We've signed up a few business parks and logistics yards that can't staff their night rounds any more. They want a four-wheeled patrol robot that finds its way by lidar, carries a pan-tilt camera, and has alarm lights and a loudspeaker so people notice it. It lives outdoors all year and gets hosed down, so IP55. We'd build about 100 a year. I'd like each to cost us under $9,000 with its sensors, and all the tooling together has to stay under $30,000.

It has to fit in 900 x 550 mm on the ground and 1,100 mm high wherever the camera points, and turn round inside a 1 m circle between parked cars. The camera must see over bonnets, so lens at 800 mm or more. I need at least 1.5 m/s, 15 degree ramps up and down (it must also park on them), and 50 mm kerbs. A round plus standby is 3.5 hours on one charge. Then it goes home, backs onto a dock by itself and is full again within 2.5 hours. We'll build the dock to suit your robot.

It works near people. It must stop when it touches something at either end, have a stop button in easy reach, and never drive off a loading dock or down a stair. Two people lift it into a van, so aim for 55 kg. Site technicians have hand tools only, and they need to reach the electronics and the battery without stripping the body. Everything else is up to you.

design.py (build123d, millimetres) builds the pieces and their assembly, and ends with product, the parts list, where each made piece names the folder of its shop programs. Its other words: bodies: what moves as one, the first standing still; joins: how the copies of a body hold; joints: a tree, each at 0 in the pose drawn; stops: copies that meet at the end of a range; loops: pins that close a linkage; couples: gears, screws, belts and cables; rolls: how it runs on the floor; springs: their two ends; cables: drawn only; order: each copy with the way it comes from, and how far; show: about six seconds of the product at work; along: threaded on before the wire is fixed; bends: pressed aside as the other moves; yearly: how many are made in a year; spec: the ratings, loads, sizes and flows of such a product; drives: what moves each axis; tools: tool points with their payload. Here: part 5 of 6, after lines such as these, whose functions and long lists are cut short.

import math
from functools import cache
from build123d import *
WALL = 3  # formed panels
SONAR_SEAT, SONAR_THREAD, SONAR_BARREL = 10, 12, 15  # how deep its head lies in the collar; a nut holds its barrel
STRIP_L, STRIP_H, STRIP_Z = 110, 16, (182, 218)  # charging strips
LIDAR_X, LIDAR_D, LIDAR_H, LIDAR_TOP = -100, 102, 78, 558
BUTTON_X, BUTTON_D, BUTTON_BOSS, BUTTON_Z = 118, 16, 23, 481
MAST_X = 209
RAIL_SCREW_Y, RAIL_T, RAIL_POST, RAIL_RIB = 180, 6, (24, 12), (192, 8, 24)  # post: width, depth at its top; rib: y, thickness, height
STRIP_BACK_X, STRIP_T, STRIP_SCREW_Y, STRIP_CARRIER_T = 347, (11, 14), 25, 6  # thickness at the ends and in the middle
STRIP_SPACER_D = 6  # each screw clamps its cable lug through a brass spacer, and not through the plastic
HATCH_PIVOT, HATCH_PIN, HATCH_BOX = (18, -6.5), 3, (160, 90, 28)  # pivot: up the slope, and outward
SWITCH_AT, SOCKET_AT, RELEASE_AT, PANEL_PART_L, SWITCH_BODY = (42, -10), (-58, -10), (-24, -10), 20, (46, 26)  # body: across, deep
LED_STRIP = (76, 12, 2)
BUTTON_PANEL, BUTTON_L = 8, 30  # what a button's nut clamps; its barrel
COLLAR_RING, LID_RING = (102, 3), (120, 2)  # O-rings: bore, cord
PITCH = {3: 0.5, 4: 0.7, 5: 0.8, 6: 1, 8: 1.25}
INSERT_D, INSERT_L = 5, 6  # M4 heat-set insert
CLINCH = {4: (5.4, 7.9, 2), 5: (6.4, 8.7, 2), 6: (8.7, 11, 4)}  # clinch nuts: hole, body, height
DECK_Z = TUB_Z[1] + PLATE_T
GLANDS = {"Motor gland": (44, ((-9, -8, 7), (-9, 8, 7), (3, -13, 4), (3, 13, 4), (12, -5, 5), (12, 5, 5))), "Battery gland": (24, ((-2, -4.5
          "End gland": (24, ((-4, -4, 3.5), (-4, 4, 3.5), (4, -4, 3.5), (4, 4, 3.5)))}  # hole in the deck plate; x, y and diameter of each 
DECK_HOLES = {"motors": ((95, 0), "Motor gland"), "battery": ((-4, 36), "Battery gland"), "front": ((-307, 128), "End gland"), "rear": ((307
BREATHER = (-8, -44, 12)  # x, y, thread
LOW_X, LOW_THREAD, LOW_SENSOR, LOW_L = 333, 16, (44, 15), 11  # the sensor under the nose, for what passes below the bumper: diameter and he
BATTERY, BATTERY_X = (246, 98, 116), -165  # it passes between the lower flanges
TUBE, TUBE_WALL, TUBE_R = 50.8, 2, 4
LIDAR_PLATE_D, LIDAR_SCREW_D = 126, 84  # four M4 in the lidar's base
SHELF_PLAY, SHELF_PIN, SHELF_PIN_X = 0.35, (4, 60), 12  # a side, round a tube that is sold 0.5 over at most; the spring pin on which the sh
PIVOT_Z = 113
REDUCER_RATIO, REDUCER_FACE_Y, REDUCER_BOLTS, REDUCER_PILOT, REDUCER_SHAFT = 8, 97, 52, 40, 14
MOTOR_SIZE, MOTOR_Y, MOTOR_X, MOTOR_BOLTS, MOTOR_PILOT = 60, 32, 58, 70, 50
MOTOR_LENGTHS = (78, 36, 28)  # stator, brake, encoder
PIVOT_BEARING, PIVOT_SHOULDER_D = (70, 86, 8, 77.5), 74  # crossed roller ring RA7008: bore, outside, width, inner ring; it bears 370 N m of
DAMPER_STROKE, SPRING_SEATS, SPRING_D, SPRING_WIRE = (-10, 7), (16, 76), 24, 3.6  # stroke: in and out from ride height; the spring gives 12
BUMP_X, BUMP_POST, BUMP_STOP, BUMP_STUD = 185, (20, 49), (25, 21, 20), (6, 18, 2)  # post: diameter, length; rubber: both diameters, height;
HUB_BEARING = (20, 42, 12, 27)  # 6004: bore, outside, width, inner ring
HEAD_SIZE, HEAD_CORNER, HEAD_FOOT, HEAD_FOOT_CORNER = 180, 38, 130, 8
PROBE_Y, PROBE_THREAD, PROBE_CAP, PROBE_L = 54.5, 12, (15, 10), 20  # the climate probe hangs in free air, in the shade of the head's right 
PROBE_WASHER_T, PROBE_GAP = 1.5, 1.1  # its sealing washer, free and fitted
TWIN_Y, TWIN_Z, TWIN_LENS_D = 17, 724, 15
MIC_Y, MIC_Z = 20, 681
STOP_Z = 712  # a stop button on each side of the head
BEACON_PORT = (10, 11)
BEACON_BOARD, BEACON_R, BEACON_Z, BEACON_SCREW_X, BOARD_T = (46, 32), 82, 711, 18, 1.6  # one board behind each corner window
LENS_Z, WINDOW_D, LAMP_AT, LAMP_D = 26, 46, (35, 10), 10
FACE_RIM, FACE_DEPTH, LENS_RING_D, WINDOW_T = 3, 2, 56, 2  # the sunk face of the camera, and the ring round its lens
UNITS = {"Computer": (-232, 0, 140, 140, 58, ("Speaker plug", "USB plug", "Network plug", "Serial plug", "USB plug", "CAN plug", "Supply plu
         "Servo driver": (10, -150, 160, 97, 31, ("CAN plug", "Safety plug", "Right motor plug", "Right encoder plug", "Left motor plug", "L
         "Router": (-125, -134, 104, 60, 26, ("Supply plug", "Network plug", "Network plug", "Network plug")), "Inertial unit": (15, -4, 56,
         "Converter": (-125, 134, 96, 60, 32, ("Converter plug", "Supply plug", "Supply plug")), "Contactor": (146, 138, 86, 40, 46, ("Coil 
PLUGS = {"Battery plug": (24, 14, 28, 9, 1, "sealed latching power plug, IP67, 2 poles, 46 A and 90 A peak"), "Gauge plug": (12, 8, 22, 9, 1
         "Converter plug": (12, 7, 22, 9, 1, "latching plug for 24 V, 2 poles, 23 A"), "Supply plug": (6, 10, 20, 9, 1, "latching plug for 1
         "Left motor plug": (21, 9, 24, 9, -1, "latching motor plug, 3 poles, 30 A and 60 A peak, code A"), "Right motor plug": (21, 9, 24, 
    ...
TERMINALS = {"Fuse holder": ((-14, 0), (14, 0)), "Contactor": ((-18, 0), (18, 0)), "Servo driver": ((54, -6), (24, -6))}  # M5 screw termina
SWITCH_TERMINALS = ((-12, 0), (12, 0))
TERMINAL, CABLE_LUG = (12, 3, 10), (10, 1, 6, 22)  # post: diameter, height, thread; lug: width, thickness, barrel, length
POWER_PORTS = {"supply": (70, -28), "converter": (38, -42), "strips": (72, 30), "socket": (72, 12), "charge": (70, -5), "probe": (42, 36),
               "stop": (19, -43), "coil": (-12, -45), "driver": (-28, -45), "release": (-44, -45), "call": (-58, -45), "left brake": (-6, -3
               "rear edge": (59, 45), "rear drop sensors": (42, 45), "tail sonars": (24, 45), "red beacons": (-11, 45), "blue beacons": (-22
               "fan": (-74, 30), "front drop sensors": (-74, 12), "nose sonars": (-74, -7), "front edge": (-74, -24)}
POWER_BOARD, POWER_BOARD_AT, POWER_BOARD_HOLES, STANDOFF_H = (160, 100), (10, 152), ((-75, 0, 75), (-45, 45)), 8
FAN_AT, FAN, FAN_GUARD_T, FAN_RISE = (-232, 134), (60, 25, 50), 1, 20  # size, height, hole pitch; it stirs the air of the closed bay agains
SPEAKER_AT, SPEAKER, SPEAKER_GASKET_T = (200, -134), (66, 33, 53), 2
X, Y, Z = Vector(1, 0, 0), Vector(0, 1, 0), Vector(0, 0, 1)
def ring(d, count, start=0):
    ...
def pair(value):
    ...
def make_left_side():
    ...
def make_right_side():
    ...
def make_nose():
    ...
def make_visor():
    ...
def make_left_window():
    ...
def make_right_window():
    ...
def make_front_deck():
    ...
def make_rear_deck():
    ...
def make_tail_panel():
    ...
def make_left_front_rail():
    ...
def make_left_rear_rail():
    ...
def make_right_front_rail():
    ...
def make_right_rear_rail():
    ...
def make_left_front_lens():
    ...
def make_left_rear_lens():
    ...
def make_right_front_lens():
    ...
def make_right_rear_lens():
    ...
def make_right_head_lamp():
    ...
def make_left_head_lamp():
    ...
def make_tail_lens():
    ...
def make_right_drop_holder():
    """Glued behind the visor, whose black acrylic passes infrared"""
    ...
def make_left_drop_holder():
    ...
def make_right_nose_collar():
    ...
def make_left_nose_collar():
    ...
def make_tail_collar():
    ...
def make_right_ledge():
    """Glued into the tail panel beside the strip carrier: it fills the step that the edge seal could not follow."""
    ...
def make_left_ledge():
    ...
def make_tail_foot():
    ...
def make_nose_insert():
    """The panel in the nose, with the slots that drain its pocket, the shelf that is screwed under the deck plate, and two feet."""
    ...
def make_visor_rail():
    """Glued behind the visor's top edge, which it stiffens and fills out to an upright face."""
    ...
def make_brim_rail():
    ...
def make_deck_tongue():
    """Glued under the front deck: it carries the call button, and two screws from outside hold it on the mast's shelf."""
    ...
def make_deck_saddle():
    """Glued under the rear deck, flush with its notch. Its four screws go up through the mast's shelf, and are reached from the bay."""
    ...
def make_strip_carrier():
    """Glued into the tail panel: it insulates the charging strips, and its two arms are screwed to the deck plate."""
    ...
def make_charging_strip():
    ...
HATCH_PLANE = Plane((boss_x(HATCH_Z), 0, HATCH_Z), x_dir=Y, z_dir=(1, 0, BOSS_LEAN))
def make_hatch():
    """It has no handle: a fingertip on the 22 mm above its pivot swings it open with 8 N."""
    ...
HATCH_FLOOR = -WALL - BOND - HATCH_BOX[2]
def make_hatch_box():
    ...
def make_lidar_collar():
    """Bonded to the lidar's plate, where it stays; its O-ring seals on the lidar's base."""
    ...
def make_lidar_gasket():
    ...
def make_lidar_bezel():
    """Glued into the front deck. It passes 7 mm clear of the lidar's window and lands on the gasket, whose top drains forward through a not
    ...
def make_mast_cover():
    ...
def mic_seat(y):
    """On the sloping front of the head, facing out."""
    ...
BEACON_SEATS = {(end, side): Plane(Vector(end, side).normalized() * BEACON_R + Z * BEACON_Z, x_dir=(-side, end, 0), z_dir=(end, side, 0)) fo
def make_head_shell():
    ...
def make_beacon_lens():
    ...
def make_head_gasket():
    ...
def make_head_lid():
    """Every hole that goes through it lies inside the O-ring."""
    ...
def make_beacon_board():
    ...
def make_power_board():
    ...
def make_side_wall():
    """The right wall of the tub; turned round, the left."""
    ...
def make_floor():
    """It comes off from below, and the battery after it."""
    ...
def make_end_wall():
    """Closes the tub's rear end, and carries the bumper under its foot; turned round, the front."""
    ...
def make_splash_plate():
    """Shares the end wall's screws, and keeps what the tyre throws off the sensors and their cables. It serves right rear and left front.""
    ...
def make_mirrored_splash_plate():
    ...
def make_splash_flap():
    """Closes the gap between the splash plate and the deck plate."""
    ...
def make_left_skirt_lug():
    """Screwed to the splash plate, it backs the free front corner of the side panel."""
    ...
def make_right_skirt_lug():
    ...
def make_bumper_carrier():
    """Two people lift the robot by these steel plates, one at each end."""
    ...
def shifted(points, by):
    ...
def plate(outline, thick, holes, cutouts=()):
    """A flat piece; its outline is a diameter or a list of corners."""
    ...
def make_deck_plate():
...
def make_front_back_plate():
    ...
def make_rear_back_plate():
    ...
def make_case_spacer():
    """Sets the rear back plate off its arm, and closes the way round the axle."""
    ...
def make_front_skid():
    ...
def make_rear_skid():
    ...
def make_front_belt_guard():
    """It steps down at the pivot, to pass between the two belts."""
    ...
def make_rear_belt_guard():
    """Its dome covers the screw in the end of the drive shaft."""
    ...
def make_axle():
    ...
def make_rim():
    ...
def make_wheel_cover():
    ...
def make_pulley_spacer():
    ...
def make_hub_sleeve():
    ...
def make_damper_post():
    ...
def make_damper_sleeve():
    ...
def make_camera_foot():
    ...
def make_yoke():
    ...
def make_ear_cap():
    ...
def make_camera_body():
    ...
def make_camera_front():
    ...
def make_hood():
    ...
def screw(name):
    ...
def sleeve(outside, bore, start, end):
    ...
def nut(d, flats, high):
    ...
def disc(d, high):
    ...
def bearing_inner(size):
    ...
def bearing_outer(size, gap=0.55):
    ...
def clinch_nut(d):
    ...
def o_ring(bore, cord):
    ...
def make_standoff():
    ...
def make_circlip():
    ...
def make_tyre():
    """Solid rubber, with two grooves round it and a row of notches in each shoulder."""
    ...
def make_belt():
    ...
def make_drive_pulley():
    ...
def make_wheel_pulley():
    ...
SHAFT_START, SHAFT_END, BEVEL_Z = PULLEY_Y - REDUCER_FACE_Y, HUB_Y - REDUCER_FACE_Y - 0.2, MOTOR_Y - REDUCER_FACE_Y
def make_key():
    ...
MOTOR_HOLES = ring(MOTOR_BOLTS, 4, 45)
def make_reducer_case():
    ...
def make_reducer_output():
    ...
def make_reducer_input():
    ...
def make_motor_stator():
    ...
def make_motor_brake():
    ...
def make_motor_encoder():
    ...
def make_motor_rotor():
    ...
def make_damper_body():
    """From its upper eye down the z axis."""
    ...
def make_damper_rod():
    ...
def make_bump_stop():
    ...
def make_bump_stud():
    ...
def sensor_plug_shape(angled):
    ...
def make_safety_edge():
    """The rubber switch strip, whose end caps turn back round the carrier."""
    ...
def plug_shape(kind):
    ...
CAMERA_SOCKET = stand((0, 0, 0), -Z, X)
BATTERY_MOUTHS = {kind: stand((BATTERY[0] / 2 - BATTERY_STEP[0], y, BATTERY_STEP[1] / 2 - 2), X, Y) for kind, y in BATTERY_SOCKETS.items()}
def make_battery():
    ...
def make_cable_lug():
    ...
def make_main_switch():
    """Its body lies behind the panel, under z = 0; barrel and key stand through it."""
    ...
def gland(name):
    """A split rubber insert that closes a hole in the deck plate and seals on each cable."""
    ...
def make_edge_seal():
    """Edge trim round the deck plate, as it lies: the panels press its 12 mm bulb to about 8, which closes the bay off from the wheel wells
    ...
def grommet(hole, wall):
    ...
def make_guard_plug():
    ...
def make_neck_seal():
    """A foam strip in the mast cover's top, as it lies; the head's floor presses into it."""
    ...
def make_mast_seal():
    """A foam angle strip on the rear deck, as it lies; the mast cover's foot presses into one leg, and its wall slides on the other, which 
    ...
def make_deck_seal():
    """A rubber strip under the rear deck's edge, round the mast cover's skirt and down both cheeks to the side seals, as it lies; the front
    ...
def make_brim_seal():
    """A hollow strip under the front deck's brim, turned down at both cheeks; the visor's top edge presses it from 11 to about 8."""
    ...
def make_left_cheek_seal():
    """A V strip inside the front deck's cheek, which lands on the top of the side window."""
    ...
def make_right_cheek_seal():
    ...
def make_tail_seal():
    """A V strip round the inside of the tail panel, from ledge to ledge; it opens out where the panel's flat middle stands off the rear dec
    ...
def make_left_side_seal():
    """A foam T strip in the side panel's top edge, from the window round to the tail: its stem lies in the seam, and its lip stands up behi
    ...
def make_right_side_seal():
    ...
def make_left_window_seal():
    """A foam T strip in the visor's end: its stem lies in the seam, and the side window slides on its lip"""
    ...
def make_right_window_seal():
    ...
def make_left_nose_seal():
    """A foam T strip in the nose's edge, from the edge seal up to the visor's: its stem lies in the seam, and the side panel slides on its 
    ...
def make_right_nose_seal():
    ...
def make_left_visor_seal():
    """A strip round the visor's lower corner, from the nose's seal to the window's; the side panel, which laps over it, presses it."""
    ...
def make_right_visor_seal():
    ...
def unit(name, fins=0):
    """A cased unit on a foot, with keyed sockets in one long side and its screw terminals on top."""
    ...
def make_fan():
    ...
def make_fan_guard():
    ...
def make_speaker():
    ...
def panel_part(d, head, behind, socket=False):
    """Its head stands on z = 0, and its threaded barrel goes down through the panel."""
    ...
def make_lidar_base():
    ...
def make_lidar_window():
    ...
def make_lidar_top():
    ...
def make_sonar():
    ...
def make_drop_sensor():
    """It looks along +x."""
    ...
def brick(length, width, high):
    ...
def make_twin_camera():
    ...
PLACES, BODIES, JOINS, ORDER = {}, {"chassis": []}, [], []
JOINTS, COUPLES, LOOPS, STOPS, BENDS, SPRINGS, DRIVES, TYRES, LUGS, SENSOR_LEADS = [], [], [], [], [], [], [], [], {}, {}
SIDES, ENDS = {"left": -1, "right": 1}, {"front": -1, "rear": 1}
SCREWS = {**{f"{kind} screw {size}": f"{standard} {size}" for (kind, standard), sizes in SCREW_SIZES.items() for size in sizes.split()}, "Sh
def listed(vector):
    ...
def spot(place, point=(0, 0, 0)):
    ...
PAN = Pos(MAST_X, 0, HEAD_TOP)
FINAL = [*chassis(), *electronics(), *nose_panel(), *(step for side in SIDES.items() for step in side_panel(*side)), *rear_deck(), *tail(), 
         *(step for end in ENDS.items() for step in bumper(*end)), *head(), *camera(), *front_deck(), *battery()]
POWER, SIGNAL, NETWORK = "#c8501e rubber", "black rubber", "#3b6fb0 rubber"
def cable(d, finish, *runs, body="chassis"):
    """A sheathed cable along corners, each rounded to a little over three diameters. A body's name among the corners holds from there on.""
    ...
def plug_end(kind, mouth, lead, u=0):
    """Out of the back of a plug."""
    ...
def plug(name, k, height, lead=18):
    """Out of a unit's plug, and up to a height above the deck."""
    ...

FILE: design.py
def lug(name, lead=18):
    """Out of a cable lug's barrel."""
    return [spot(LUGS[name], (CABLE_LUG[3] + on, 0, CABLE_LUG[2] / 2 + 0.2)) for on in (0, lead)]


def port(name, height, u=0, v=0):
    """Up from a connector of the power board."""
    x, y = shifted([POWER_PORTS[name]], POWER_BOARD_AT)[0]
    return [Vector(x + u, y + v, DECK_Z + z) for z in (STANDOFF_H + BOARD_T, height)]


def down(hole, k, height, z):
    """Down through one way of a gland in the deck plate."""
    at, name = DECK_HOLES[hole]
    x, y = shifted([at], GLANDS[name][1][k])[0]
    return [Vector(x, y, DECK_Z + height), Vector(x, y, z)]


def lamp(k, along, lead=14):
    """Into the back of an LED bar."""
    return [spot(PLACES["LED strip"][k], (along, 0, LED_STRIP[2] + rise)) for rise in (lead, 0)]


def sensor(name, lead=14):
    """Into the back of a sensor's plug."""
    return [spot(SENSOR_LEADS[name], (0, 0, rise)) for rise in (lead, 0)]


def behind_hatch(at, lead):
    return [spot(Location(HATCH_PLANE), (*at, HATCH_FLOOR - PANEL_PART_L - rise)) for rise in (lead, 0)]


def wire_supply():
    slot = BATTERY_X + BATTERY[0] / 2 + 6  # between the battery and the reducers

    def from_battery(kind, u, k, height):
        start = plug_end(kind, PLACES["Battery"][0] * BATTERY_MOUTHS[kind], 0, u)[0]
        return [start, (slot, start.Y, start.Z), (slot, start.Y, 156), *down("battery", k, height, 180)[::-1]]

    cable(5, POWER, from_battery("Battery plug", 5, 1, lug("fuse in")[0].Z - DECK_Z), lug("fuse in")[0])
    cable(5, POWER, lug("fuse out", 60), (236, 42, DECK_Z + 30), lug("switch in", 36)[::-1])
    cable(5, POWER, lug("switch out", 20), lug("contactor in", 40)[::-1])
    cable(5, POWER, lug("contactor out", 30), lug("driver plus", 42)[::-1])
    cable(5, SIGNAL, from_battery("Battery plug", -5, 0, 38), lug("driver minus", 100)[::-1])
    start, knee = lug("charge", 22)
    cable(5, POWER, start, knee, (knee.X, knee.Y, DECK_Z + 74), port("charge", 74)[::-1])
    cable(5, POWER, lug("board plus", 22), port("supply", 56, 3.6)[::-1])
    cable(5, SIGNAL, lug("board minus", 24), (-12, -20, DECK_Z + 48), port("supply", 66, -3.6)[::-1])
    cable(3, SIGNAL, from_battery("Gauge plug", 0, 2, 30), port("battery", 36)[::-1])
    cable(4, SIGNAL, plug("Contactor", 0, 42), (40, 90, DECK_Z + 42), port("coil", 42)[::-1])
    cable(6, POWER, port("converter", 58), plug("Converter", 0, 58, 22)[::-1])
    cable(5, POWER, plug("Converter", 2, 50), plug("Computer", 6, 50)[::-1])
    cable(3, POWER, plug("Converter", 1, 34), (-150, 40, DECK_Z + 34), (-150, -40, DECK_Z + 34), plug("Router", 0, 34)[::-1])
    lower, upper = (Vector(STRIP_BACK_X - STRIP_CARRIER_T - 2.7, STRIP_SCREW_Y, z + 2.4) for z in STRIP_Z)  # the ring lugs under these heads are left out
    cable(3.5, SIGNAL, lower, lower - X * 22, (311, 90, 165), down("rear", 2, 48, 170)[::-1], port("strips", 48, 0, -2.5)[::-1])
    cable(3.5, POWER, upper, upper - X * 24, (296, 60, DECK_Z + 36), (280, 160, DECK_Z + 62), port("strips", 62, 0, 2.5)[::-1])
    cable(6, POWER, port("socket", 110), (250, 150, DECK_Z + 130), (250, 0, DECK_Z + 160), (246, -100, DECK_Z + 140), behind_hatch(SOCKET_AT, 34))


def wire_drives():
    top = PIVOT_Z + MOTOR_SIZE / 2
    stator, brake, encoder = MOTOR_LENGTHS
    for k, (name, side) in enumerate(SIDES.items()):
        y, socket = side * MOTOR_Y, 4 - 2 * k
        cable(7, POWER, plug("Servo driver", socket, 70 + 6 * side, 24), down("motors", k, 70 + 6 * side, 190), (MOTOR_X + 28, y, 156), (MOTOR_X + 28, y, top))
        x = MOTOR_X + stator + brake / 2
        cable(4, SIGNAL, port(f"{name} brake", 90 + 3 * side), down("motors", 2 + k, 90 + 3 * side, 168), (x, y, 168), (x, y, top))
        x += (brake + encoder) / 2
        cable(5, SIGNAL, plug("Servo driver", socket + 1, 52 + 3 * side), down("motors", 4 + k, 52 + 3 * side, 177), (x, y, 177), (x, y, top))
    cable(4, SIGNAL, plug("Servo driver", 1, 64), port("driver", 64)[::-1])


def wire_network():
    lidar_port, mast_port, head_port = (TUBE_Z + z for z in (*TUBE_PORTS["lidar"], *TUBE_PORTS["mast"]))
    cable(4, SIGNAL, plug("Computer", 5, 76), (-150, 70, DECK_Z + 76), (-50, 60, DECK_Z + 76), (-50, -40, DECK_Z + 76), plug("Servo driver", 0, 76)[::-1])
    cable(3, SIGNAL, plug("Computer", 4, 70), (-150, 78, DECK_Z + 70), plug("Inertial unit", 0, 70, 24)[::-1])
    cable(3, SIGNAL, plug("Computer", 3, 84), port("data", 84)[::-1])
    cable(5, NETWORK, plug("Computer", 2, 92), plug("Router", 1, 92)[::-1])
    cable(3, SIGNAL, plug("Computer", 0, 102), (-160, -70, DECK_Z + 102), (*SPEAKER_AT, DECK_Z + 102), (*SPEAKER_AT, DECK_Z + SPEAKER[1]))
    cable(5, NETWORK, plug("Router", 2, 50), (-160, -48, lidar_port), (-160, 0, lidar_port), (LIDAR_X, 0, lidar_port), (LIDAR_X, 0, LIDAR_TOP - LIDAR_H))
    up_mast = lambda u, v, dz, z: [(MAST_X - 62, v, mast_port + dz), (MAST_X + u, v, mast_port + dz), (MAST_X + u, v, z)]
    into_head = lambda u, v, dz, out: [*up_mast(u, v, dz, head_port + dz), (MAST_X - out, v, head_port + dz)]
    twin = MAST_X + WALL + 20 - HEAD_SIZE / 2
    cable(4, SIGNAL, plug("Computer", 1, 112), (-120, 50, DECK_Z + 112), (110, 30, DECK_Z + 112), into_head(-6, 0, 3, 42), (MAST_X - 50, 0, TWIN_Z), (twin, 0, TWIN_Z))
    for at, out in map(mic_seat, pair(MIC_Y)):
        back = at - out * 4 + X * MAST_X
        cable(2.5, SIGNAL, back, back - out * 12, (twin + 12, back.Y, TWIN_Z - 4), (twin, back.Y, TWIN_Z - 4))
    beacon = lambda end, side, u: [spot(Pos(MAST_X, 0, 0) * Location(BEACON_SEATS[end, side]), (u * BEACON_PORT[0], BEACON_PORT[1], -back)) for back in (16 + 3 * u, 0)]
    for colour, side in (("red", -1), ("blue", 1)):
        cable(2.5, SIGNAL, port(f"{colour} beacons", 100), (110, 20, DECK_Z + 100), into_head(-10, 4 * side, -1, 38), beacon(-1, side, -1))
        cable(2.5, SIGNAL, beacon(-1, side, 1)[::-1], beacon(1, side, -1))
    cable(3, SIGNAL, port("probe", 106), (110, 40, DECK_Z + 106), up_mast(-3, 0, -0.5, head_port - 4.5), (MAST_X - 54, 0, head_port - 4.5), sensor("probe", 44))
    stop = lambda side, u: [(MAST_X + u, side * (HEAD_SIZE / 2 - BUTTON_L - lead), STOP_Z) for lead in (16, 0)]
    cable(3, SIGNAL, port("stop", 94), (110, 10, DECK_Z + 94), up_mast(-6, -4.2, -4, head_port + 3), (MAST_X - 40, -4.2, head_port + 3), (MAST_X - 36, -42, STOP_Z), stop(-1, -3))
    cable(3, SIGNAL, stop(-1, 3)[::-1], (MAST_X + 38, -42, STOP_Z), (MAST_X + 38, 42, STOP_Z), stop(1, 0))
    cable(5, NETWORK, plug("Router", 3, 50), (-60, -50, DECK_Z + 86), (110, -24, DECK_Z + 86), up_mast(0, 0, -4, 400), (MAST_X + 16, 16, 500), (MAST_X + 16, -16, 600), plug_end("Network plug", PAN * CAMERA_SOCKET, 30)[::-1])


def wire_ends():
    """The loom stays on the chassis and plugs into each sensor. Under the deck plate each lead hangs in a loop, so that a bumper or the nose comes 80 mm away to be unplugged."""
    def below(name, way, source, turn, low):
        end, high = ENDS[name], 64 + 5 * way
        start, knee = down(name, way, high, 172 - 4 * way)
        return [*port(source, high), (end * 240, 168 + 3 * way, DECK_Z + high), start, knee, (knee.X, turn, knee.Z), (knee.X, turn, low)]

    def drop_to(name, z):
        knee = sensor(name)[0]
        return [(knee.X, knee.Y, z), *sensor(name)]

    cable(3.5, SIGNAL, below("front", 0, "nose sonars", 50, 142), sensor(("nose sonar", 1), 27))
    cable(3.5, SIGNAL, below("front", 1, "nose sonars", -70, 112), sensor(("nose sonar", -1), 57))
    cable(3.5, SIGNAL, below("front", 2, "nose sonars", -50, 132), sensor("low sensor", 18))
    cable(3.5, SIGNAL, below("front", 3, "front edge", -160, 126), drop_to("front edge", 126))
    cable(3.5, SIGNAL, below("rear", 0, "rear drop sensors", 50, 136), sensor(("rear drop", 1), 46))
    cable(3.5, SIGNAL, below("rear", 1, "rear drop sensors", -170, 130), sensor(("rear drop", -1), 40))
    cable(3.5, SIGNAL, below("rear", 3, "rear edge", 40, 126), drop_to("rear edge", 126))
    for side in SIDES.values():
        knee, end = sensor(("front drop", side), 20)
        cable(3.5, SIGNAL, port("front drop sensors", knee.Z - DECK_Z, 0, 4 * side), (-270, knee.Y, knee.Z), knee, end)
        knee, end = sensor(("tail sonar", side))
        cable(3, SIGNAL, port("tail sonars", 42, 2 * side), (90, 178, DECK_Z + 42), (250, 172, knee.Z), (284, knee.Y - 12 * side, knee.Z), knee, end)


def wire_buttons_and_lamps():
    cable(3.5, SIGNAL, port("call", 140), (-30, 40, DECK_Z + 185), (40, -70, DECK_Z + 175), (BUTTON_X, 0, DECK_Z + 175), (BUTTON_X, 0, BUTTON_Z - BUTTON_L))  # slack enough to lift the front deck
    cable(4, SIGNAL, port("release", 126), (150, -60, DECK_Z + 126), (244, -50, DECK_Z + 116), behind_hatch(RELEASE_AT, 24))
    cable(3, SIGNAL, port("fan", 44), (FAN_AT[0] + 70, 176, DECK_Z + 44), [(FAN_AT[0] + FAN[0] / 2 + lead, FAN_AT[1] + 12, DECK_Z + FAN_RISE + 20) for lead in (14, 0)])
    cable(2.5, SIGNAL, port("head lamps", 88), (-300, 100, DECK_Z + 88), lamp(1, 28))
    cable(2.5, SIGNAL, lamp(1, -28)[::-1], lamp(0, -28))
    for (name, side), first in zip(SIDES.items(), (2, 4)):
        y, height = side * RAIL_SCREW_Y, 120 if side < 0 else 54
        cable(2.5, SIGNAL, port(f"{name} lamps", height), (-80, y, DECK_Z + height), (-180, y, DECK_Z + 54), lamp(first, 20))
        cable(2.5, SIGNAL, lamp(first, 32)[::-1], (-156, y + 8 * side, DECK_Z + 50), (150, y + 8 * side, DECK_Z + 56), lamp(first + 1, -32))
    cable(2.5, SIGNAL, port("tail lamp", 150), (250, 90, 410), lamp(6, 28, 30))


for loom in (wire_supply, wire_drives, wire_network, wire_ends, wire_buttons_and_lamps):
    loom()

# ---------------------------------------------------------------- the pieces
WHITE, BLUE, GREY, BLACK = "#f6f3ec paint", "#1e8fe8 paint", "#9b9b98 paint", "#1c1c1e paint"
MADE = {
    "Left side": {"folder": "left_side", "material": "ABS", "finish": WHITE},
    "Right side": {"folder": "right_side", "material": "ABS", "finish": WHITE},
    "Nose": {"folder": "nose", "material": "ABS", "finish": WHITE},
    "Front deck": {"folder": "front_deck", "material": "ABS", "finish": BLUE},
    "Rear deck": {"folder": "rear_deck", "material": "ABS", "finish": BLUE},
    "Tail panel": {"folder": "tail_panel", "material": "ABS", "finish": GREY},
    "Visor": {"folder": "visor", "material": "acrylic", "finish": "#0b0b0e plastic"},
    "Left window": {"folder": "left_window", "material": "acrylic", "finish": "#0b0b0e plastic"},
    "Right window": {"folder": "right_window", "material": "acrylic", "finish": "#0b0b0e plastic"},
    "Left front rail": {"folder": "left_front_rail", "material": "ASA", "finish": "black plastic"},
    "Left rear rail": {"folder": "left_rear_rail", "material": "ASA", "finish": "black plastic"},
    "Right front rail": {"folder": "right_front_rail", "material": "ASA", "finish": "black plastic"},
    "Right rear rail": {"folder": "right_rear_rail", "material": "ASA", "finish": "black plastic"},
    "Visor rail": {"folder": "visor_rail", "material": "ASA", "finish": "black plastic"},
    "Brim rail": {"folder": "brim_rail", "material": "ASA", "finish": "black plastic"},
    "Deck saddle": {"folder": "deck_saddle", "material": "ASA", "finish": "black plastic"},
    "Strip carrier": {"folder": "strip_carrier", "material": "ASA", "finish": "black plastic"},
    "Left ledge": {"folder": "left_ledge", "material": "ASA", "finish": "black plastic"},
    "Right ledge": {"folder": "right_ledge", "material": "ASA", "finish": "black plastic"},
    "Tail foot": {"folder": "tail_foot", "material": "ASA", "finish": "black plastic"},
    "Hatch box": {"folder": "hatch_box", "material": "ASA", "finish": "black plastic"},
    "Deck tongue": {"folder": "deck_tongue", "material": "ASA", "finish": BLUE},
    "Lidar collar": {"folder": "lidar_collar", "material": "ASA", "finish": BLUE},
    "Mast cover": {"folder": "mast_cover", "material": "ASA", "finish": BLUE},
    "Nose insert": {"folder": "nose_insert", "material": "ASA", "finish": WHITE},
    "Left nose collar": {"folder": "left_nose_collar", "material": "ASA", "finish": WHITE},
    "Right nose collar": {"folder": "right_nose_collar", "material": "ASA", "finish": WHITE},
    "Tail collar": {"folder": "tail_collar", "material": "ASA", "finish": GREY},
    "Hatch": {"folder": "hatch", "material": "ASA", "finish": GREY},
    "Head shell": {"folder": "head_shell", "material": "ASA", "finish": BLACK},
    "Left front lens": {"folder": "left_front_lens", "material": "resin", "finish": "#dcdcf2 plastic"},
    "Left rear lens": {"folder": "left_rear_lens", "material": "resin", "finish": "#dcdcf2 plastic"},
    "Right front lens": {"folder": "right_front_lens", "material": "resin", "finish": "#dcdcf2 plastic"},
    "Right rear lens": {"folder": "right_rear_lens", "material": "resin", "finish": "#dcdcf2 plastic"},
    "Left head lamp": {"folder": "left_head_lamp", "material": "resin", "finish": "#d6d2d6 plastic"},
    "Right head lamp": {"folder": "right_head_lamp", "material": "resin", "finish": "#d6d2d6 plastic"},
    "Tail lens": {"folder": "tail_lens", "material": "resin", "finish": "#f0382e plastic"},
    "Red lens": {"folder": "beacon_lens", "material": "resin", "finish": "#a50f16 plastic"},
    "Blue lens": {"folder": "beacon_lens", "material": "resin", "finish": "#1c2390 plastic"},
    "Charging strip": {"folder": "charging_strip", "material": "brass C360", "finish": "brass"},
    "Head lid": {"folder": "head_lid", "material": "aluminium 6061-T6", "finish": BLACK},
    "Deck plate": {"folder": "deck_plate", "material": "aluminium 6061-T6", "finish": BLACK},
    "Beacon board": {"folder": "beacon_board", "material": "FR4", "finish": "green plastic"},
    "Power board": {"folder": "power_board", "material": "FR4", "finish": "green plastic"},
    "Side wall": {"folder": "side_wall", "material": "mild steel S235", "finish": BLACK},
    "Floor": {"folder": "floor", "material": "mild steel S235", "finish": BLACK},
    "End wall": {"folder": "end_wall", "material": "mild steel S235", "finish": BLACK},
    "Bumper carrier": {"folder": "bumper_carrier", "material": "mild steel S235", "finish": BLACK},
    "Battery strap": {"folder": "battery_strap", "material": "mild steel S235", "finish": BLACK},
    "Post foot": {"folder": "post_foot", "material": "mild steel S235", "finish": BLACK},
    "Mast tube": {"folder": "mast_tube", "material": "mild steel S235", "finish": BLACK},
    "Lidar tube": {"folder": "lidar_tube", "material": "mild steel S235", "finish": BLACK},
    "Mast shelf": {"folder": "mast_shelf", "material": "mild steel S235", "finish": BLACK},
    "Mast cap": {"folder": "mast_cap", "material": "mild steel S235", "finish": BLACK},
    "Lidar plate": {"folder": "lidar_plate", "material": "mild steel S235", "finish": BLACK},
    "Battery pad": {"folder": "battery_pad", "material": "foam", "finish": "black foam"},
    "Front belt guard": {"folder": "front_belt_guard", "material": "ASA", "finish": "black plastic"},
    "Rear belt guard": {"folder": "rear_belt_guard", "material": "ASA", "finish": "black plastic"},
    "Pivot sleeve": {"folder": "pivot_sleeve", "material": "aluminium 6061-T6", "finish": "#26262a aluminium"},
    "Pivot cap": {"folder": "pivot_cap", "material": "alloy steel 42CrMo4", "finish": "zinc steel"},  # from bar that is sold quenched and tempered, +QT
    "Pivot spacer": {"folder": "pivot_spacer", "material": "aluminium 6061-T6", "finish": "#26262a aluminium"},
    "Swing arm": {"folder": "swing_arm", "material": "aluminium 6061-T6", "finish": "#26262a aluminium"},
    "Rim": {"folder": "rim", "material": "aluminium 6061-T6", "finish": "#26262a aluminium"},
    "Pulley spacer": {"folder": "pulley_spacer", "material": "aluminium 6061-T6", "finish": "#26262a aluminium"},
    "Wheel cover": {"folder": "wheel_cover", "material": "aluminium 6061-T6", "finish": "#2e2c2f paint"},
    "Hub sleeve": {"folder": "hub_sleeve", "material": "aluminium 6061-T6", "finish": "aluminium"},
    "Splash plate": {"folder": "splash_plate", "material": "aluminium 5052-H32", "finish": BLACK},
    "Axle": {"folder": "axle", "material": "steel C45", "finish": "zinc steel"},
    "Damper post": {"folder": "damper_post", "material": "steel C45", "finish": "zinc steel"},
    "Damper sleeve": {"folder": "damper_sleeve", "material": "steel C45", "finish": "zinc steel"},
    "Side pad": {"folder": "side_pad", "material": "foam", "finish": "black foam"},
    "Head gasket": {"folder": "head_gasket", "material": "foam", "finish": "black foam"},
    "Speaker gasket": {"folder": "speaker_gasket", "material": "foam", "finish": "black foam"},
    "Lidar gasket": {"folder": "lidar_gasket", "material": "foam", "finish": "black foam"},
    "Lidar bezel": {"folder": "lidar_bezel", "material": "ASA", "finish": BLUE},
    "Keeper ring": {"folder": "keeper_ring", "material": "mild steel S235", "finish": "zinc steel"},
    "Bump post": {"folder": "bump_post", "material": "aluminium 6061-T6", "finish": "#26262a aluminium"},
    "Front back plate": {"folder": "front_back_plate", "material": "aluminium 5052-H32", "finish": "#26262a aluminium"},
    "Rear back plate": {"folder": "rear_back_plate", "material": "aluminium 5052-H32", "finish": "#26262a aluminium"},
    "Case spacer": {"folder": "case_spacer", "material": "ASA", "finish": "black plastic"},
    "Front skid": {"folder": "front_skid", "material": "stainless steel 304", "finish": "stainless steel"},
    "Rear skid": {"folder": "rear_skid", "material": "stainless steel 304", "finish": "stainless steel"},
    "Left drop holder": {"folder": "left_drop_holder", "material": "ASA", "finish": "black plastic"},
    "Right drop holder": {"folder": "right_drop_holder", "material": "ASA", "finish": "black plastic"},
    "Mirrored splash plate": {"folder": "mirrored_splash_plate", "material": "aluminium 5052-H32", "finish": BLACK},
    "Splash flap": {"folder": "splash_flap", "material": "rubber EPDM", "finish": "black rubber"},
    "Left skirt lug": {"folder": "left_skirt_lug", "material": "ASA", "finish": "#f6f3ec plastic"},
    "Right skirt lug": {"folder": "right_skirt_lug", "material": "ASA", "finish": "#f6f3ec plastic"},
}


def bought(name, material, finish, grams, *threads, **more):
    return {"bought": name, "material": material, "finish": finish, "grams": grams, **({"threads": list(threads)} if threads else {}), **more}


def thread(d, start, way, length, male=False, pitch=None):
    return {"male": male, "d": d, "pitch": pitch or PITCH[d], "from": listed(start), "to": listed(Vector(start) + way * length)}


def terminal_threads(name):
    return [thread(5, (*at, UNITS[name][4] + TERMINAL[1]), -Z, TERMINAL[2]) for at in TERMINALS[name]]


def barrel(d, length):
    return thread(d, (0, 0, 0), -Z, length, True, 1)


MOTOR = "brushless servo motor 24 V 250 W 3000 rpm, 60 mm flange, IP65, with 1024-line encoder and 1.3 N m spring brake"
REDUCER = "right-angle planetary reducer 60 mm, 8:1, 18 N m, sealed"
DAMPER = "coil-over damper 98 mm between eyes, 17 mm stroke, spring 32 N/mm, free length 68"
CAMERA = "outdoor network bullet camera with pan and tilt motors, 25x zoom, die-cast case, IP66, -30 to 60 C, 12 V 15 W"
PIVOT_RING = "crossed roller bearing RA7008 UU, 70 x 86 x 8, greased, two seals"
BUMP = "rubber bump stop 25 x 20 with an M6 x 18 stud, 55 Shore A, 120 N/mm"
LIDAR = "16-line lidar 12 V 10 W, Ethernet"
BOUGHT = {
    **{piece: {"bought": name, "finish": "stainless steel", "material": "stainless steel A2"} for piece, name in SCREWS.items()},
    "Insert": {"bought": "INSERT M4x6"}, **{f"Clinch nut M{d}": {"bought": f"CLINCH M{d}"} for d in CLINCH}, "Washer M4": {"bought": "ISO7089 M4"}, "Washer M6": {"bought": "ISO7089 M6"},
    "Sealing washer M4": {"bought": "NYLON M4"}, "Collar O-ring": {"bought": "ORING %gx%g" % COLLAR_RING}, "Lid O-ring": {"bought": "ORING %gx%g" % LID_RING},
    "Hatch pin": {"bought": "ISO2338 3x16"}, "Hatch magnet": {"bought": "MAGNET 6x2"},
    **{f"Hub bearing {part} ring": {"bought": "BEARING 6004"} for part in ("inner", "outer")},
    "Pivot bearing inner ring": bought(PIVOT_RING, "bearing steel", "steel", 48),
    "Pivot bearing outer ring": bought(PIVOT_RING, "bearing steel", "steel", 52),
    "Shelf pin": bought("slotted spring pin ISO 8752 4 x 60", "spring steel", "blackened steel", 3.6),
    "Axle washer": bought("large washer ISO 7093 M8", "stainless steel", "stainless steel", 6),
    "Shaft washer": bought("penny washer 5.3 x 20 x 1.5", "stainless steel", "stainless steel", 3),
    "Circlip": bought("internal circlip DIN 472 42 x 1.75", "spring steel", "blackened steel", 5, flexible=True),
    "Key": bought("parallel key DIN 6885 A 5 x 5 x 36", "steel", "steel", 7),
    "Strip spacer": bought("round spacer 6 x 4.2 x 6", "brass", "brass", 0.7),
    "Standoff": bought("hexagon standoff M3 x 8, male and female", "brass", "brass", 1.5, thread(3, (0, 0, 0), -Z, 4.5, True), thread(3, (0, 0, STANDOFF_H), -Z, 6)),
    **{f"Panel nut M{d}": bought(f"panel nut M{d} x 1", "brass", "chrome", grams, thread(d, (0, 0, 0), Z, high, pitch=1)) for d, high, grams in ((12, 4, 4.5), (16, 3, 2.8), (22, 4, 7))},
    "Motor stator": bought(MOTOR, "aluminium, steel, copper", "black paint", 850),
    "Motor rotor": bought(MOTOR, "steel", "steel", 380),
    "Motor brake": bought(MOTOR, "steel", "steel", 380),
    "Motor encoder": bought(MOTOR, "aluminium", "black plastic", 110),
    "Reducer case": bought(REDUCER, "aluminium, steel", "aluminium", 1050, *[thread(5, (*at, 0), -Z, 14) for at in ring(REDUCER_BOLTS, 4, 45)], *[thread(4, (MOTOR_X, u, BEVEL_Z + v), -X, 11) for u, v in MOTOR_HOLES]),
    "Reducer output": bought(REDUCER, "steel", "steel", 360, thread(5, (0, 0, SHAFT_END), -Z, 12)),
    "Reducer input": bought(REDUCER, "steel", "steel", 140),
    "Drive pulley": bought("timing pulley 5MGT, 28 teeth, 15 mm belt, bore 14, keyway", "steel", "blackened steel", 205),
    "Wheel pulley": bought("timing pulley 5MGT, 56 teeth, 15 mm belt, bore 34, four bolt holes, no flanges", "aluminium 6061", "aluminium", 255),
    "Belt": bought("high-torque timing belt 5MGT, 15 wide, endless, 600 long, 120 teeth", "rubber", "black rubber", 36, flexible=True),
    "Tyre": bought("solid rubber tyre 180 x 55 for a 128 rim", "rubber", "#242223 rubber", 700),
    "Damper body": bought(DAMPER, "aluminium", "#26262a aluminium", 45),
    "Damper rod": bought(DAMPER, "steel", "steel", 35),
    "Damper spring": bought(DAMPER, "spring steel", "#7a1c1c paint", 38),
    "Bump stop": bought(BUMP, "rubber", "black rubber", 9),
    "Bump stop stud": bought(BUMP, "steel", "zinc steel", 10, thread(BUMP_STUD[0], (0, 0, 0), Z, BUMP_STUD[1], True)),
    "Guard plug": bought("blind rubber grommet for a 25 hole", "rubber", "black rubber", 2),
    "Sensor plug": bought("straight M8 snap-on sensor plug, 4 poles, keyed, IP65", "TPU", "black plastic", 5),
    "Angled sensor plug": bought("angled M8 snap-on sensor plug, 4 poles, keyed, IP65", "TPU", "black plastic", 5),
    "Safety edge": bought("rubber safety edge 426 long, IP67, with an 8k2 end resistor and an M8 connector", "rubber", "#1b1b1c rubber", 210),
    "Battery": bought("sealed LiFePO4 battery pack, IP67, 25.6 V 20 Ah, 40 A and 80 A for 10 s, 1C charge, with protection board, thermistor and RS-485 charge gauge", "cells in a steel case", "#27406b paint", 5200),
    "Computer": bought("fanless computer 12 V 45 W with CAN, RS-485 and an audio amplifier", "aluminium", "aluminium", 1300),
    "Servo driver": bought("two-axis servo driver 24 V, 20 A rated and 40 A peak an axis, CAN, safe torque off, inputs that bar each direction", "aluminium", "black paint", 430, *terminal_threads("Servo driver")),
    "Router": bought("4G and Wi-Fi router with built-in aerials, 12 V 6 W; two of its Ethernet ports pass on 12 V", "steel", "dark grey paint", 260),
    "Inertial unit": bought("inertial measuring unit 5 V 0.3 W", "aluminium", "#b3261e paint", 50),
    "Converter": bought("sealed DC converter 24 V to 12 V, 10 A", "aluminium", "aluminium", 270),
    "Contactor": bought("contactor 24 V coil 4 W, 80 A, with a mirror contact", "PA6", "black plastic", 190, *terminal_threads("Contactor")),
    "Fuse holder": bought("fuse holder with a 40 A bolt-down fuse", "PA6", "black plastic", 60, *terminal_threads("Fuse holder")),
    **{kind: bought(name, "PA6", "#2f7d3b plastic", round(width * high * length / 600)) for kind, (width, high, length, _, _, name) in PLUGS.items()},
    "Cable lug": bought("crimped ring lug DIN 46234 5-6, for 6 mm2", "tinned copper", "zinc steel", 2),
    **{name: bought(f"split EPDM cable seal for a {hole} hole, {len(ways)} cables, IP65", "rubber", "black rubber", round(hole ** 2 / 120)) for name, (hole, ways) in GLANDS.items()},
    "Edge seal": bought("EPDM edge trim with a 12 mm side bulb, for 5 mm sheet, 2200 long", "rubber", "black rubber", 260),
    "Breather": bought("membrane vent M12, IP67", "PA6", "black plastic", 3, barrel(12, 10)),
    "Fan spacer": bought("round spacer 8 x 4.3 x 20", "aluminium", "aluminium", 2),
    "Tube grommet": bought("rubber grommet for a 20 hole", "rubber", "black rubber", 1.5),

    "Fan": bought("fan 60 x 25, 12 V 2 W, IP55", "PBT", "black plastic", 60),
    "Fan guard": bought("pressed steel finger guard for a 60 mm fan", "steel", "black paint", 12),
    "Mast seal": bought("self-adhesive EPDM foam angle strip 6 x 10 x 3.5, 320 long", "foam", "black foam", 3),
    "Neck seal": bought("self-adhesive EPDM foam strip 3 x 3, 310 long", "foam", "black foam", 1),
    "Deck seal": bought("self-adhesive EPDM lip strip 15 x 4, 630 long", "rubber", "black rubber", 35),
    "Brim seal": bought("self-adhesive EPDM hollow D strip 11 x 11, 420 long", "rubber", "black rubber", 18),
    "Tail seal": bought("self-adhesive EPDM V strip 7 x 8, 700 long", "rubber", "black rubber", 10),
    **{f"{side} {seam} seal": bought(f"self-adhesive EPDM foam T strip 15 x 6, {length} long", "foam", "black foam", round(length / 50)) for side in ("Left", "Right") for seam, length in (("side", 270), ("window", 95), ("nose", 65))},
    **{f"{side} cheek seal": bought("self-adhesive EPDM V strip 5 x 5, 410 long", "rubber", "black rubber", 4) for side in ("Left", "Right")},
    **{f"{side} visor seal": bought("self-adhesive EPDM strip 4 x 4, 65 long", "rubber", "black rubber", 1) for side in ("Left", "Right")},
    "Speaker": bought("loudspeaker 66 x 66 x 33, 8 ohm, 5 W, IP67 from the front", "steel", "black steel", 140),
    "Drop sensor": bought("time-of-flight distance switch 32 x 20 x 11, infrared, 12 V, 2 m, two outputs with a limit each, IP67, M8 connector", "ABS", "black plastic", 20),
    "Climate probe": bought("temperature and humidity probe with a membrane cap, 12 V, RS-485, M8 connector", "PC", "black plastic", 8, barrel(PROBE_THREAD, PROBE_L)),
    "Probe washer": bought("flat EPDM sealing washer 12 x 15 x 1.5", "rubber", "black rubber", 0.1),
    "Low sensor": bought("wide-angle obstacle sensor 44 mm in a metal case, 12 V, RS-485, IP67, M8 connector", "aluminium", "black paint", 50, barrel(LOW_THREAD, LOW_L)),
    "Call button": bought("push button 16 mm, 24 V, IP65", "stainless steel", "#55565a steel", 22, barrel(16, BUTTON_L)),
    "Stop button": bought("emergency stop button 16 mm, twist release, 2 NC, 24 V 3 A", "PA6", "#a51c1c plastic", 22, barrel(16, BUTTON_L)),
    "Main switch": bought("battery isolator switch 22 mm, 48 V 100 A, IP67", "PA6", "#b3261e plastic", 110, thread(22, (0, 0, 0), Z, 10, True, 1), *[thread(5, (*at, -SWITCH_BODY[1] - TERMINAL[1]), Z, TERMINAL[2]) for at in SWITCH_TERMINALS]),
    "Charge socket": bought("keyed charging socket 22 mm with cap, 2 pins, 20 A, IP67", "PA6", "black plastic", 22, barrel(22, PANEL_PART_L)),
    "Release switch": bought("key switch 16 mm, 1 NO and 1 NC, 24 V 3 A, IP65", "zinc", "chrome", 25, barrel(16, PANEL_PART_L)),
    "Lidar base": bought(LIDAR, "aluminium", "aluminium", 350, *[thread(4, (*at, 0), Z, 8) for at in ring(LIDAR_SCREW_D, 4)]),
    "Lidar window": bought(LIDAR, "PC", "#060c14 plastic", 500),
    "Lidar top": bought(LIDAR, "aluminium", "aluminium", 200),
    "Sonar": bought("sealed ultrasonic sensor 22 mm, 2.5 m, 12 V, RS-485, IP67 in its panel, M8 connector", "ABS", "black plastic", 15, barrel(SONAR_THREAD, SONAR_BARREL)),
    "LED strip": bought("potted LED bar 76 mm, 12 V 1 W", "aluminium, epoxy", "white plastic", 4),
    "Twin camera": bought("twin-lens USB camera 5 V 1.5 W", "ABS", "#08080a plastic", 35),
    "Microphone": bought("electret microphone 6 mm", "aluminium", "black plastic", 1),
    "Camera foot": bought(CAMERA, "aluminium", WHITE, 450),
    "Yoke": bought(CAMERA, "aluminium", WHITE, 550),
    "Ear cap": bought(CAMERA, "PC", WHITE, 5),
    "Camera body": bought(CAMERA, "aluminium", BLACK, 750),
    "Camera front": bought(CAMERA, "aluminium", BLACK, 110),
    "Hood": bought(CAMERA, "PC", WHITE, 70),
    "Camera window": bought(CAMERA, "glass", "clear", 8),
    "Lamp lens": bought(CAMERA, "acrylic", "#cfd2d8 plastic", 0.2),
}


if __name__ == "__main__":
    def copies(piece, shape):
        return [place * shape for place in PLACES[piece]]

    assembly = Compound(children=[
        *copies("Side wall", make_side_wall()),  # Side wall
        *copies("Side pad", make_side_pad()),  # Side pad
        *copies("Pivot sleeve", make_pivot_sleeve()),  # Pivot sleeve
        *copies("Swing arm", make_swing_arm()),  # Swing arm
        *copies("Keeper ring", make_keeper_ring()),  # Keeper ring
        *copies("Bump post", make_bump_post()),  # Bump post
        *copies("Pivot spacer", make_pivot_spacer()),  # Pivot spacer
        *copies("Axle", make_axle()),  # Axle
        *copies("Damper sleeve", make_damper_sleeve()),  # Damper sleeve
        *copies("Damper post", make_damper_post()),  # Damper post
        *copies("Pivot cap", make_pivot_cap()),  # Pivot cap
        *copies("Rim", make_rim()),  # Rim
        *copies("Pulley spacer", make_pulley_spacer()),  # Pulley spacer
        *copies("Hub sleeve", make_hub_sleeve()),  # Hub sleeve
        *copies("Front belt guard", make_front_belt_guard()),  # Front belt guard
        *copies("Wheel cover", make_wheel_cover()),  # Wheel cover
        *copies("Rear belt guard", make_rear_belt_guard()),  # Rear belt guard
        *copies("Front back plate", make_front_back_plate()),  # Front back plate
        *copies("Rear back plate", make_rear_back_plate()),  # Rear back plate
        *copies("Case spacer", make_case_spacer()),  # Case spacer
        *copies("Front skid", make_front_skid()),  # Front skid
        *copies("Rear skid", make_rear_skid()),  # Rear skid
        *copies("Battery strap", make_battery_strap()),  # Battery strap
        *copies("End wall", make_end_wall()),  # End wall
        *copies("Splash plate", make_splash_plate()),  # Splash plate
        *copies("Mirrored splash plate", make_mirrored_splash_plate()),  # Mirrored splash plate
        *copies("Splash flap", make_splash_flap()),  # Splash flap
        *copies("Left skirt lug", make_left_skirt_lug()),  # Left skirt lug
        *copies("Right skirt lug", make_right_skirt_lug()),  # Right skirt lug
        *copies("Deck plate", make_deck_plate()),  # Deck plate
        *copies("Power board", make_power_board()),  # Power board
        *copies("Speaker gasket", make_speaker_gasket()),  # Speaker gasket
        *copies("Mast tube", make_mast_tube()),  # Mast tube
        *copies("Lidar tube", make_lidar_tube()),  # Lidar tube
        *copies("Mast shelf", make_mast_shelf()),  # Mast shelf
        *copies("Post foot", make_post_foot()),  # Post foot
        *copies("Mast cap", make_mast_cap()),  # Mast cap
        *copies("Lidar plate", make_lidar_plate()),  # Lidar plate
        *copies("Floor", make_floor()),  # Floor
        *copies("Battery pad", make_battery_pad()),  # Battery pad
        *copies("Nose", make_nose()),  # Nose
        *copies("Nose insert", make_nose_insert()),  # Nose insert
        *copies("Visor", make_visor()),  # Visor
        *copies("Visor rail", make_visor_rail()),  # Visor rail
        *copies("Left drop holder", make_left_drop_holder()),  # Left drop holder
        *copies("Right drop holder", make_right_drop_holder()),  # Right drop holder
        *copies("Left head lamp", make_left_head_lamp()),  # Left head lamp
        *copies("Left nose collar", make_left_nose_collar()),  # Left nose collar
        *copies("Right head lamp", make_right_head_lamp()),  # Right head lamp
        *copies("Right nose collar", make_right_nose_collar()),  # Right nose collar
        *copies("Left side", make_left_side()),  # Left side
        *copies("Left window", make_left_window()),  # Left window
        *copies("Left front lens", make_left_front_lens()),  # Left front lens
        *copies("Left front rail", make_left_front_rail()),  # Left front rail
        *copies("Left rear lens", make_left_rear_lens()),  # Left rear lens
        *copies("Left rear rail", make_left_rear_rail()),  # Left rear rail
        *copies("Right side", make_right_side()),  # Right side
        *copies("Right window", make_right_window()),  # Right window
        *copies("Right front lens", make_right_front_lens()),  # Right front lens
        *copies("Right front rail", make_right_front_rail()),  # Right front rail
        *copies("Right rear lens", make_right_rear_lens()),  # Right rear lens
        *copies("Right rear rail", make_right_rear_rail()),  # Right rear rail
        *copies("Rear deck", make_rear_deck()),  # Rear deck
        *copies("Tail lens", make_tail_lens()),  # Tail lens
        *copies("Deck saddle", make_deck_saddle()),  # Deck saddle
        *copies("Tail panel", make_tail_panel()),  # Tail panel
        *copies("Strip carrier", make_strip_carrier()),  # Strip carrier
        *copies("Left ledge", make_left_ledge()),  # Left ledge
        *copies("Right ledge", make_right_ledge()),  # Right ledge
        *copies("Tail foot", make_tail_foot()),  # Tail foot
        *copies("Hatch box", make_hatch_box()),  # Hatch box
        *copies("Hatch", make_hatch()),  # Hatch
        *copies("Charging strip", make_charging_strip()),  # Charging strip
        *copies("Tail collar", make_tail_collar()),  # Tail collar
        *copies("Bumper carrier", make_bumper_carrier()),  # Bumper carrier
        *copies("Head shell", make_head_shell()),  # Head shell
        *copies("Beacon board", make_beacon_board()),  # Beacon board
        *copies("Red lens", make_beacon_lens()),  # Red lens
        *copies("Blue lens", make_beacon_lens()),  # Blue lens
        *copies("Mast cover", make_mast_cover()),  # Mast cover
        *copies("Head gasket", make_head_gasket()),  # Head gasket
        *copies("Head lid", make_head_lid()),  # Head lid
        *copies("Front deck", make_front_deck()),  # Front deck
        *copies("Brim rail", make_brim_rail()),  # Brim rail
        *copies("Lidar collar", make_lidar_collar()),  # Lidar collar
        *copies("Lidar gasket", make_lidar_gasket()),  # Lidar gasket
        *copies("Lidar bezel", make_lidar_bezel()),  # Lidar bezel
        *copies("Deck tongue", make_deck_tongue()),  # Deck tongue
        *copies("Reducer case", make_reducer_case()),  # Reducer case
        *copies("Reducer output", make_reducer_output()),  # Reducer output
        *copies("Reducer input", make_reducer_input()),  # Reducer input
        *copies("Motor stator", make_motor_stator()),  # Motor stator
        *copies("Motor rotor", make_motor_rotor()),  # Motor rotor
        *copies("Motor brake", make_motor_brake()),  # Motor brake
        *copies("Motor encoder", make_motor_encoder()),  # Motor encoder
        *copies("Clinch nut M5", clinch_nut(5)),  # Clinch nut M5
        *copies("Clinch nut M4", clinch_nut(4)),  # Clinch nut M4
        *copies("Damper body", make_damper_body()),  # Damper body
        *copies("Damper rod", make_damper_rod()),  # Damper rod
        *copies("Damper spring", sleeve(SPRING_D, SPRING_D - 2 * SPRING_WIRE, 0, SPRING_SEATS[1] - SPRING_SEATS[0])),  # Damper spring
        *copies("Bump stop", make_bump_stop()),  # Bump stop
        *copies("Bump stop stud", make_bump_stud()),  # Bump stop stud
        *copies("Guard plug", make_guard_plug()),  # Guard plug
        *copies("Washer M6", sleeve(12, 6.4, 0, 1.6)),  # Washer M6
        *copies("Clinch nut M6", clinch_nut(6)),  # Clinch nut M6
        *copies("Pivot bearing inner ring", bearing_inner(PIVOT_BEARING)),  # Pivot bearing inner ring
        *copies("Pivot bearing outer ring", bearing_outer(PIVOT_BEARING, 0.04)),  # Pivot bearing outer ring
        *copies("Drive pulley", make_drive_pulley()),  # Drive pulley
        *copies("Key", make_key()),  # Key
        *copies("Shaft washer", sleeve(20, 5.3, 0, 1.5)),  # Shaft washer
        *copies("Tyre", make_tyre()),  # Tyre
        *copies("Hub bearing inner ring", bearing_inner(HUB_BEARING)),  # Hub bearing inner ring
        *copies("Hub bearing outer ring", bearing_outer(HUB_BEARING)),  # Hub bearing outer ring
        *copies("Wheel pulley", make_wheel_pulley()),  # Wheel pulley
        *copies("Circlip", make_circlip()),  # Circlip
        *copies("Belt", make_belt()),  # Belt
        *copies("Axle washer", sleeve(24, 8.4, 0, 2)),  # Axle washer
        *copies("Computer", unit("Computer", 12)),  # Computer
        *copies("Battery plug", plug_shape("Battery plug")),  # Battery plug
        *copies("Gauge plug", plug_shape("Gauge plug")),  # Gauge plug
        *copies("Converter plug", plug_shape("Converter plug")),  # Converter plug
        *copies("Supply plug", plug_shape("Supply plug")),  # Supply plug
        *copies("Left motor plug", plug_shape("Left motor plug")),  # Left motor plug
        *copies("Right motor plug", plug_shape("Right motor plug")),  # Right motor plug
        *copies("Left encoder plug", plug_shape("Left encoder plug")),  # Left encoder plug
        *copies("Right encoder plug", plug_shape("Right encoder plug")),  # Right encoder plug
        *copies("Safety plug", plug_shape("Safety plug")),  # Safety plug
        *copies("Coil plug", plug_shape("Coil plug")),  # Coil plug
        *copies("CAN plug", plug_shape("CAN plug")),  # CAN plug
        *copies("Serial plug", plug_shape("Serial plug")),  # Serial plug
        *copies("Speaker plug", plug_shape("Speaker plug")),  # Speaker plug
        *copies("Network plug", plug_shape("Network plug")),  # Network plug
        *copies("USB plug", plug_shape("USB plug")),  # USB plug
        *copies("Cable lug", make_cable_lug()),  # Cable lug
        *copies("Servo driver", unit("Servo driver")),  # Servo driver
        *copies("Router", unit("Router")),  # Router
        *copies("Inertial unit", unit("Inertial unit")),  # Inertial unit
        *copies("Converter", unit("Converter", 6)),  # Converter
        *copies("Contactor", unit("Contactor")),  # Contactor
        *copies("Fuse holder", unit("Fuse holder")),  # Fuse holder
        *copies("Motor gland", gland("Motor gland")),  # Motor gland
        *copies("Battery gland", gland("Battery gland")),  # Battery gland
        *copies("End gland", gland("End gland")),  # End gland
        *copies("Edge seal", make_edge_seal()),  # Edge seal
        *copies("Breather", panel_part(BREATHER[2], [(17, 0), (17, 7, 1.5)], 10)),  # Breather
        *copies("Fan spacer", sleeve(8, 4.3, 0, FAN_RISE)),  # Fan spacer
        *copies("Fan", make_fan()),  # Fan
        *copies("Fan guard", make_fan_guard()),  # Fan guard
        *copies("Speaker", make_speaker()),  # Speaker
        *copies("Standoff", make_standoff()),  # Standoff
        *copies("Tube grommet", grommet(TUBE_PORT_D, TUBE_WALL)),  # Tube grommet
        *copies("Shelf pin", sleeve(SHELF_PIN[0], 2.4, *pair(SHELF_PIN[1] / 2))),  # Shelf pin
        *copies("Lidar base", make_lidar_base()),  # Lidar base
        *copies("Lidar window", make_lidar_window()),  # Lidar window
        *copies("Lidar top", make_lidar_top()),  # Lidar top
        *copies("Battery", make_battery()),  # Battery
        *copies("Insert", sleeve(INSERT_D, 4, -INSERT_L, 0)),  # Insert
        *copies("LED strip", brick(*LED_STRIP)),  # LED strip
        *copies("Sonar", make_sonar()),  # Sonar
        *copies("Deck seal", make_deck_seal()),  # Deck seal
        *copies("Brim seal", make_brim_seal()),  # Brim seal
        *copies("Left cheek seal", make_left_cheek_seal()),  # Left cheek seal
        *copies("Right cheek seal", make_right_cheek_seal()),  # Right cheek seal
        *copies("Tail seal", make_tail_seal()),  # Tail seal
        *copies("Left side seal", make_left_side_seal()),  # Left side seal
        *copies("Right side seal", make_right_side_seal()),  # Right side seal
        *copies("Left window seal", make_left_window_seal()),  # Left window seal
        *copies("Right window seal", make_right_window_seal()),  # Right window seal
        *copies("Left visor seal", make_left_visor_seal()),  # Left visor seal
        *copies("Right visor seal", make_right_visor_seal()),  # Right visor seal
        *copies("Left nose seal", make_left_nose_seal()),  # Left nose seal
        *copies("Right nose seal", make_right_nose_seal()),  # Right nose seal
        *copies("Mast seal", make_mast_seal()),  # Mast seal
        *copies("Neck seal", make_neck_seal()),  # Neck seal
        *copies("Hatch magnet", disc(6, 2)),  # Hatch magnet
        *copies("Main switch", make_main_switch()),  # Main switch
        *copies("Panel nut M22", nut(22, 26, 4)),  # Panel nut M22
        *copies("Charge socket", panel_part(22, [(28, 0), (28, 3), (22, 3), (22, 5), (26, 5), (26, 15, 2)], PANEL_PART_L)),  # Charge socket
        *copies("Release switch", panel_part(BUTTON_D, [(20, 0), (20, 3, 1), (13, 3), (13, 7)], PANEL_PART_L)),  # Release switch
        *copies("Panel nut M16", nut(16, 19, 3)),  # Panel nut M16
        *copies("Hatch pin", disc(HATCH_PIN, 16)),  # Hatch pin
        *copies("Strip spacer", sleeve(STRIP_SPACER_D, 4.2, 0, STRIP_CARRIER_T)),  # Strip spacer
        *copies("Washer M4", sleeve(9, 4.3, 0, 0.8)),  # Washer M4
        *copies("Safety edge", make_safety_edge()),  # Safety edge
        *copies("Drop sensor", make_drop_sensor()),  # Drop sensor
        *copies("Panel nut M12", nut(12, 17, 4)),  # Panel nut M12
        *copies("Climate probe", panel_part(PROBE_THREAD, [(PROBE_CAP[0], 0), (*PROBE_CAP, 3)], PROBE_L, True)),  # Climate probe
        *copies("Probe washer", plate(PROBE_CAP[0], PROBE_WASHER_T, [(0, 0, PROBE_THREAD)])),  # Probe washer
        *copies("Low sensor", panel_part(LOW_THREAD, [(LOW_SENSOR[0], 0), (*LOW_SENSOR, 4)], LOW_L, True)),  # Low sensor
        *copies("Sensor plug", sensor_plug_shape(False)),  # Sensor plug
        *copies("Angled sensor plug", sensor_plug_shape(True)),  # Angled sensor plug
        *copies("Twin camera", make_twin_camera()),  # Twin camera
        *copies("Microphone", disc(6, 3.5)),  # Microphone
        *copies("Lid O-ring", o_ring(*LID_RING)),  # Lid O-ring
        *copies("Camera foot", make_camera_foot()),  # Camera foot
        *copies("Yoke", make_yoke()),  # Yoke
        *copies("Ear cap", make_ear_cap()),  # Ear cap
        *copies("Camera body", make_camera_body()),  # Camera body
        *copies("Camera front", make_camera_front()),  # Camera front
        *copies("Hood", make_hood()),  # Hood
        *copies("Camera window", disc(WINDOW_D, WINDOW_T)),  # Camera window
        *copies("Lamp lens", disc(LAMP_D, 1.5)),  # Lamp lens
        *copies("Collar O-ring", o_ring(*COLLAR_RING)),  # Collar O-ring
        *copies("Call button", panel_part(BUTTON_D, [(22, 0), (22, 7, 1.5), (14, 7), (14, 9, 0.8)], BUTTON_L)),  # Call button
        *copies("Stop button", panel_part(BUTTON_D, [(20, 0), (20, 3), (14, 3), (14, 5), (24, 5), (24, 11, 4)], BUTTON_L)),  # Stop button
        *copies("Sealing washer M4", sleeve(9, 4.3, 0, 0.8)),  # Sealing washer M4
        *copies("Cap screw M4x16", screw("ISO4762 M4x16")),  # Cap screw M4x16
        *copies("Sunk screw M5x10", screw("ISO10642 M5x10")),  # Sunk screw M5x10
        *copies("Cap screw M6x20", screw("ISO4762 M6x20")),  # Cap screw M6x20
        *copies("Cap screw M6x25", screw("ISO4762 M6x25")),  # Cap screw M6x25
        *copies("Cap screw M6x35", screw("ISO4762 M6x35")),  # Cap screw M6x35
        *copies("Button screw M5x10", screw("ISO7380 M5x10")),  # Button screw M5x10
        *copies("Button screw M5x12", screw("ISO7380 M5x12")),  # Button screw M5x12
        *copies("Cap screw M5x40", screw("ISO4762 M5x40")),  # Cap screw M5x40
        *copies("Button screw M5x16", screw("ISO7380 M5x16")),  # Button screw M5x16
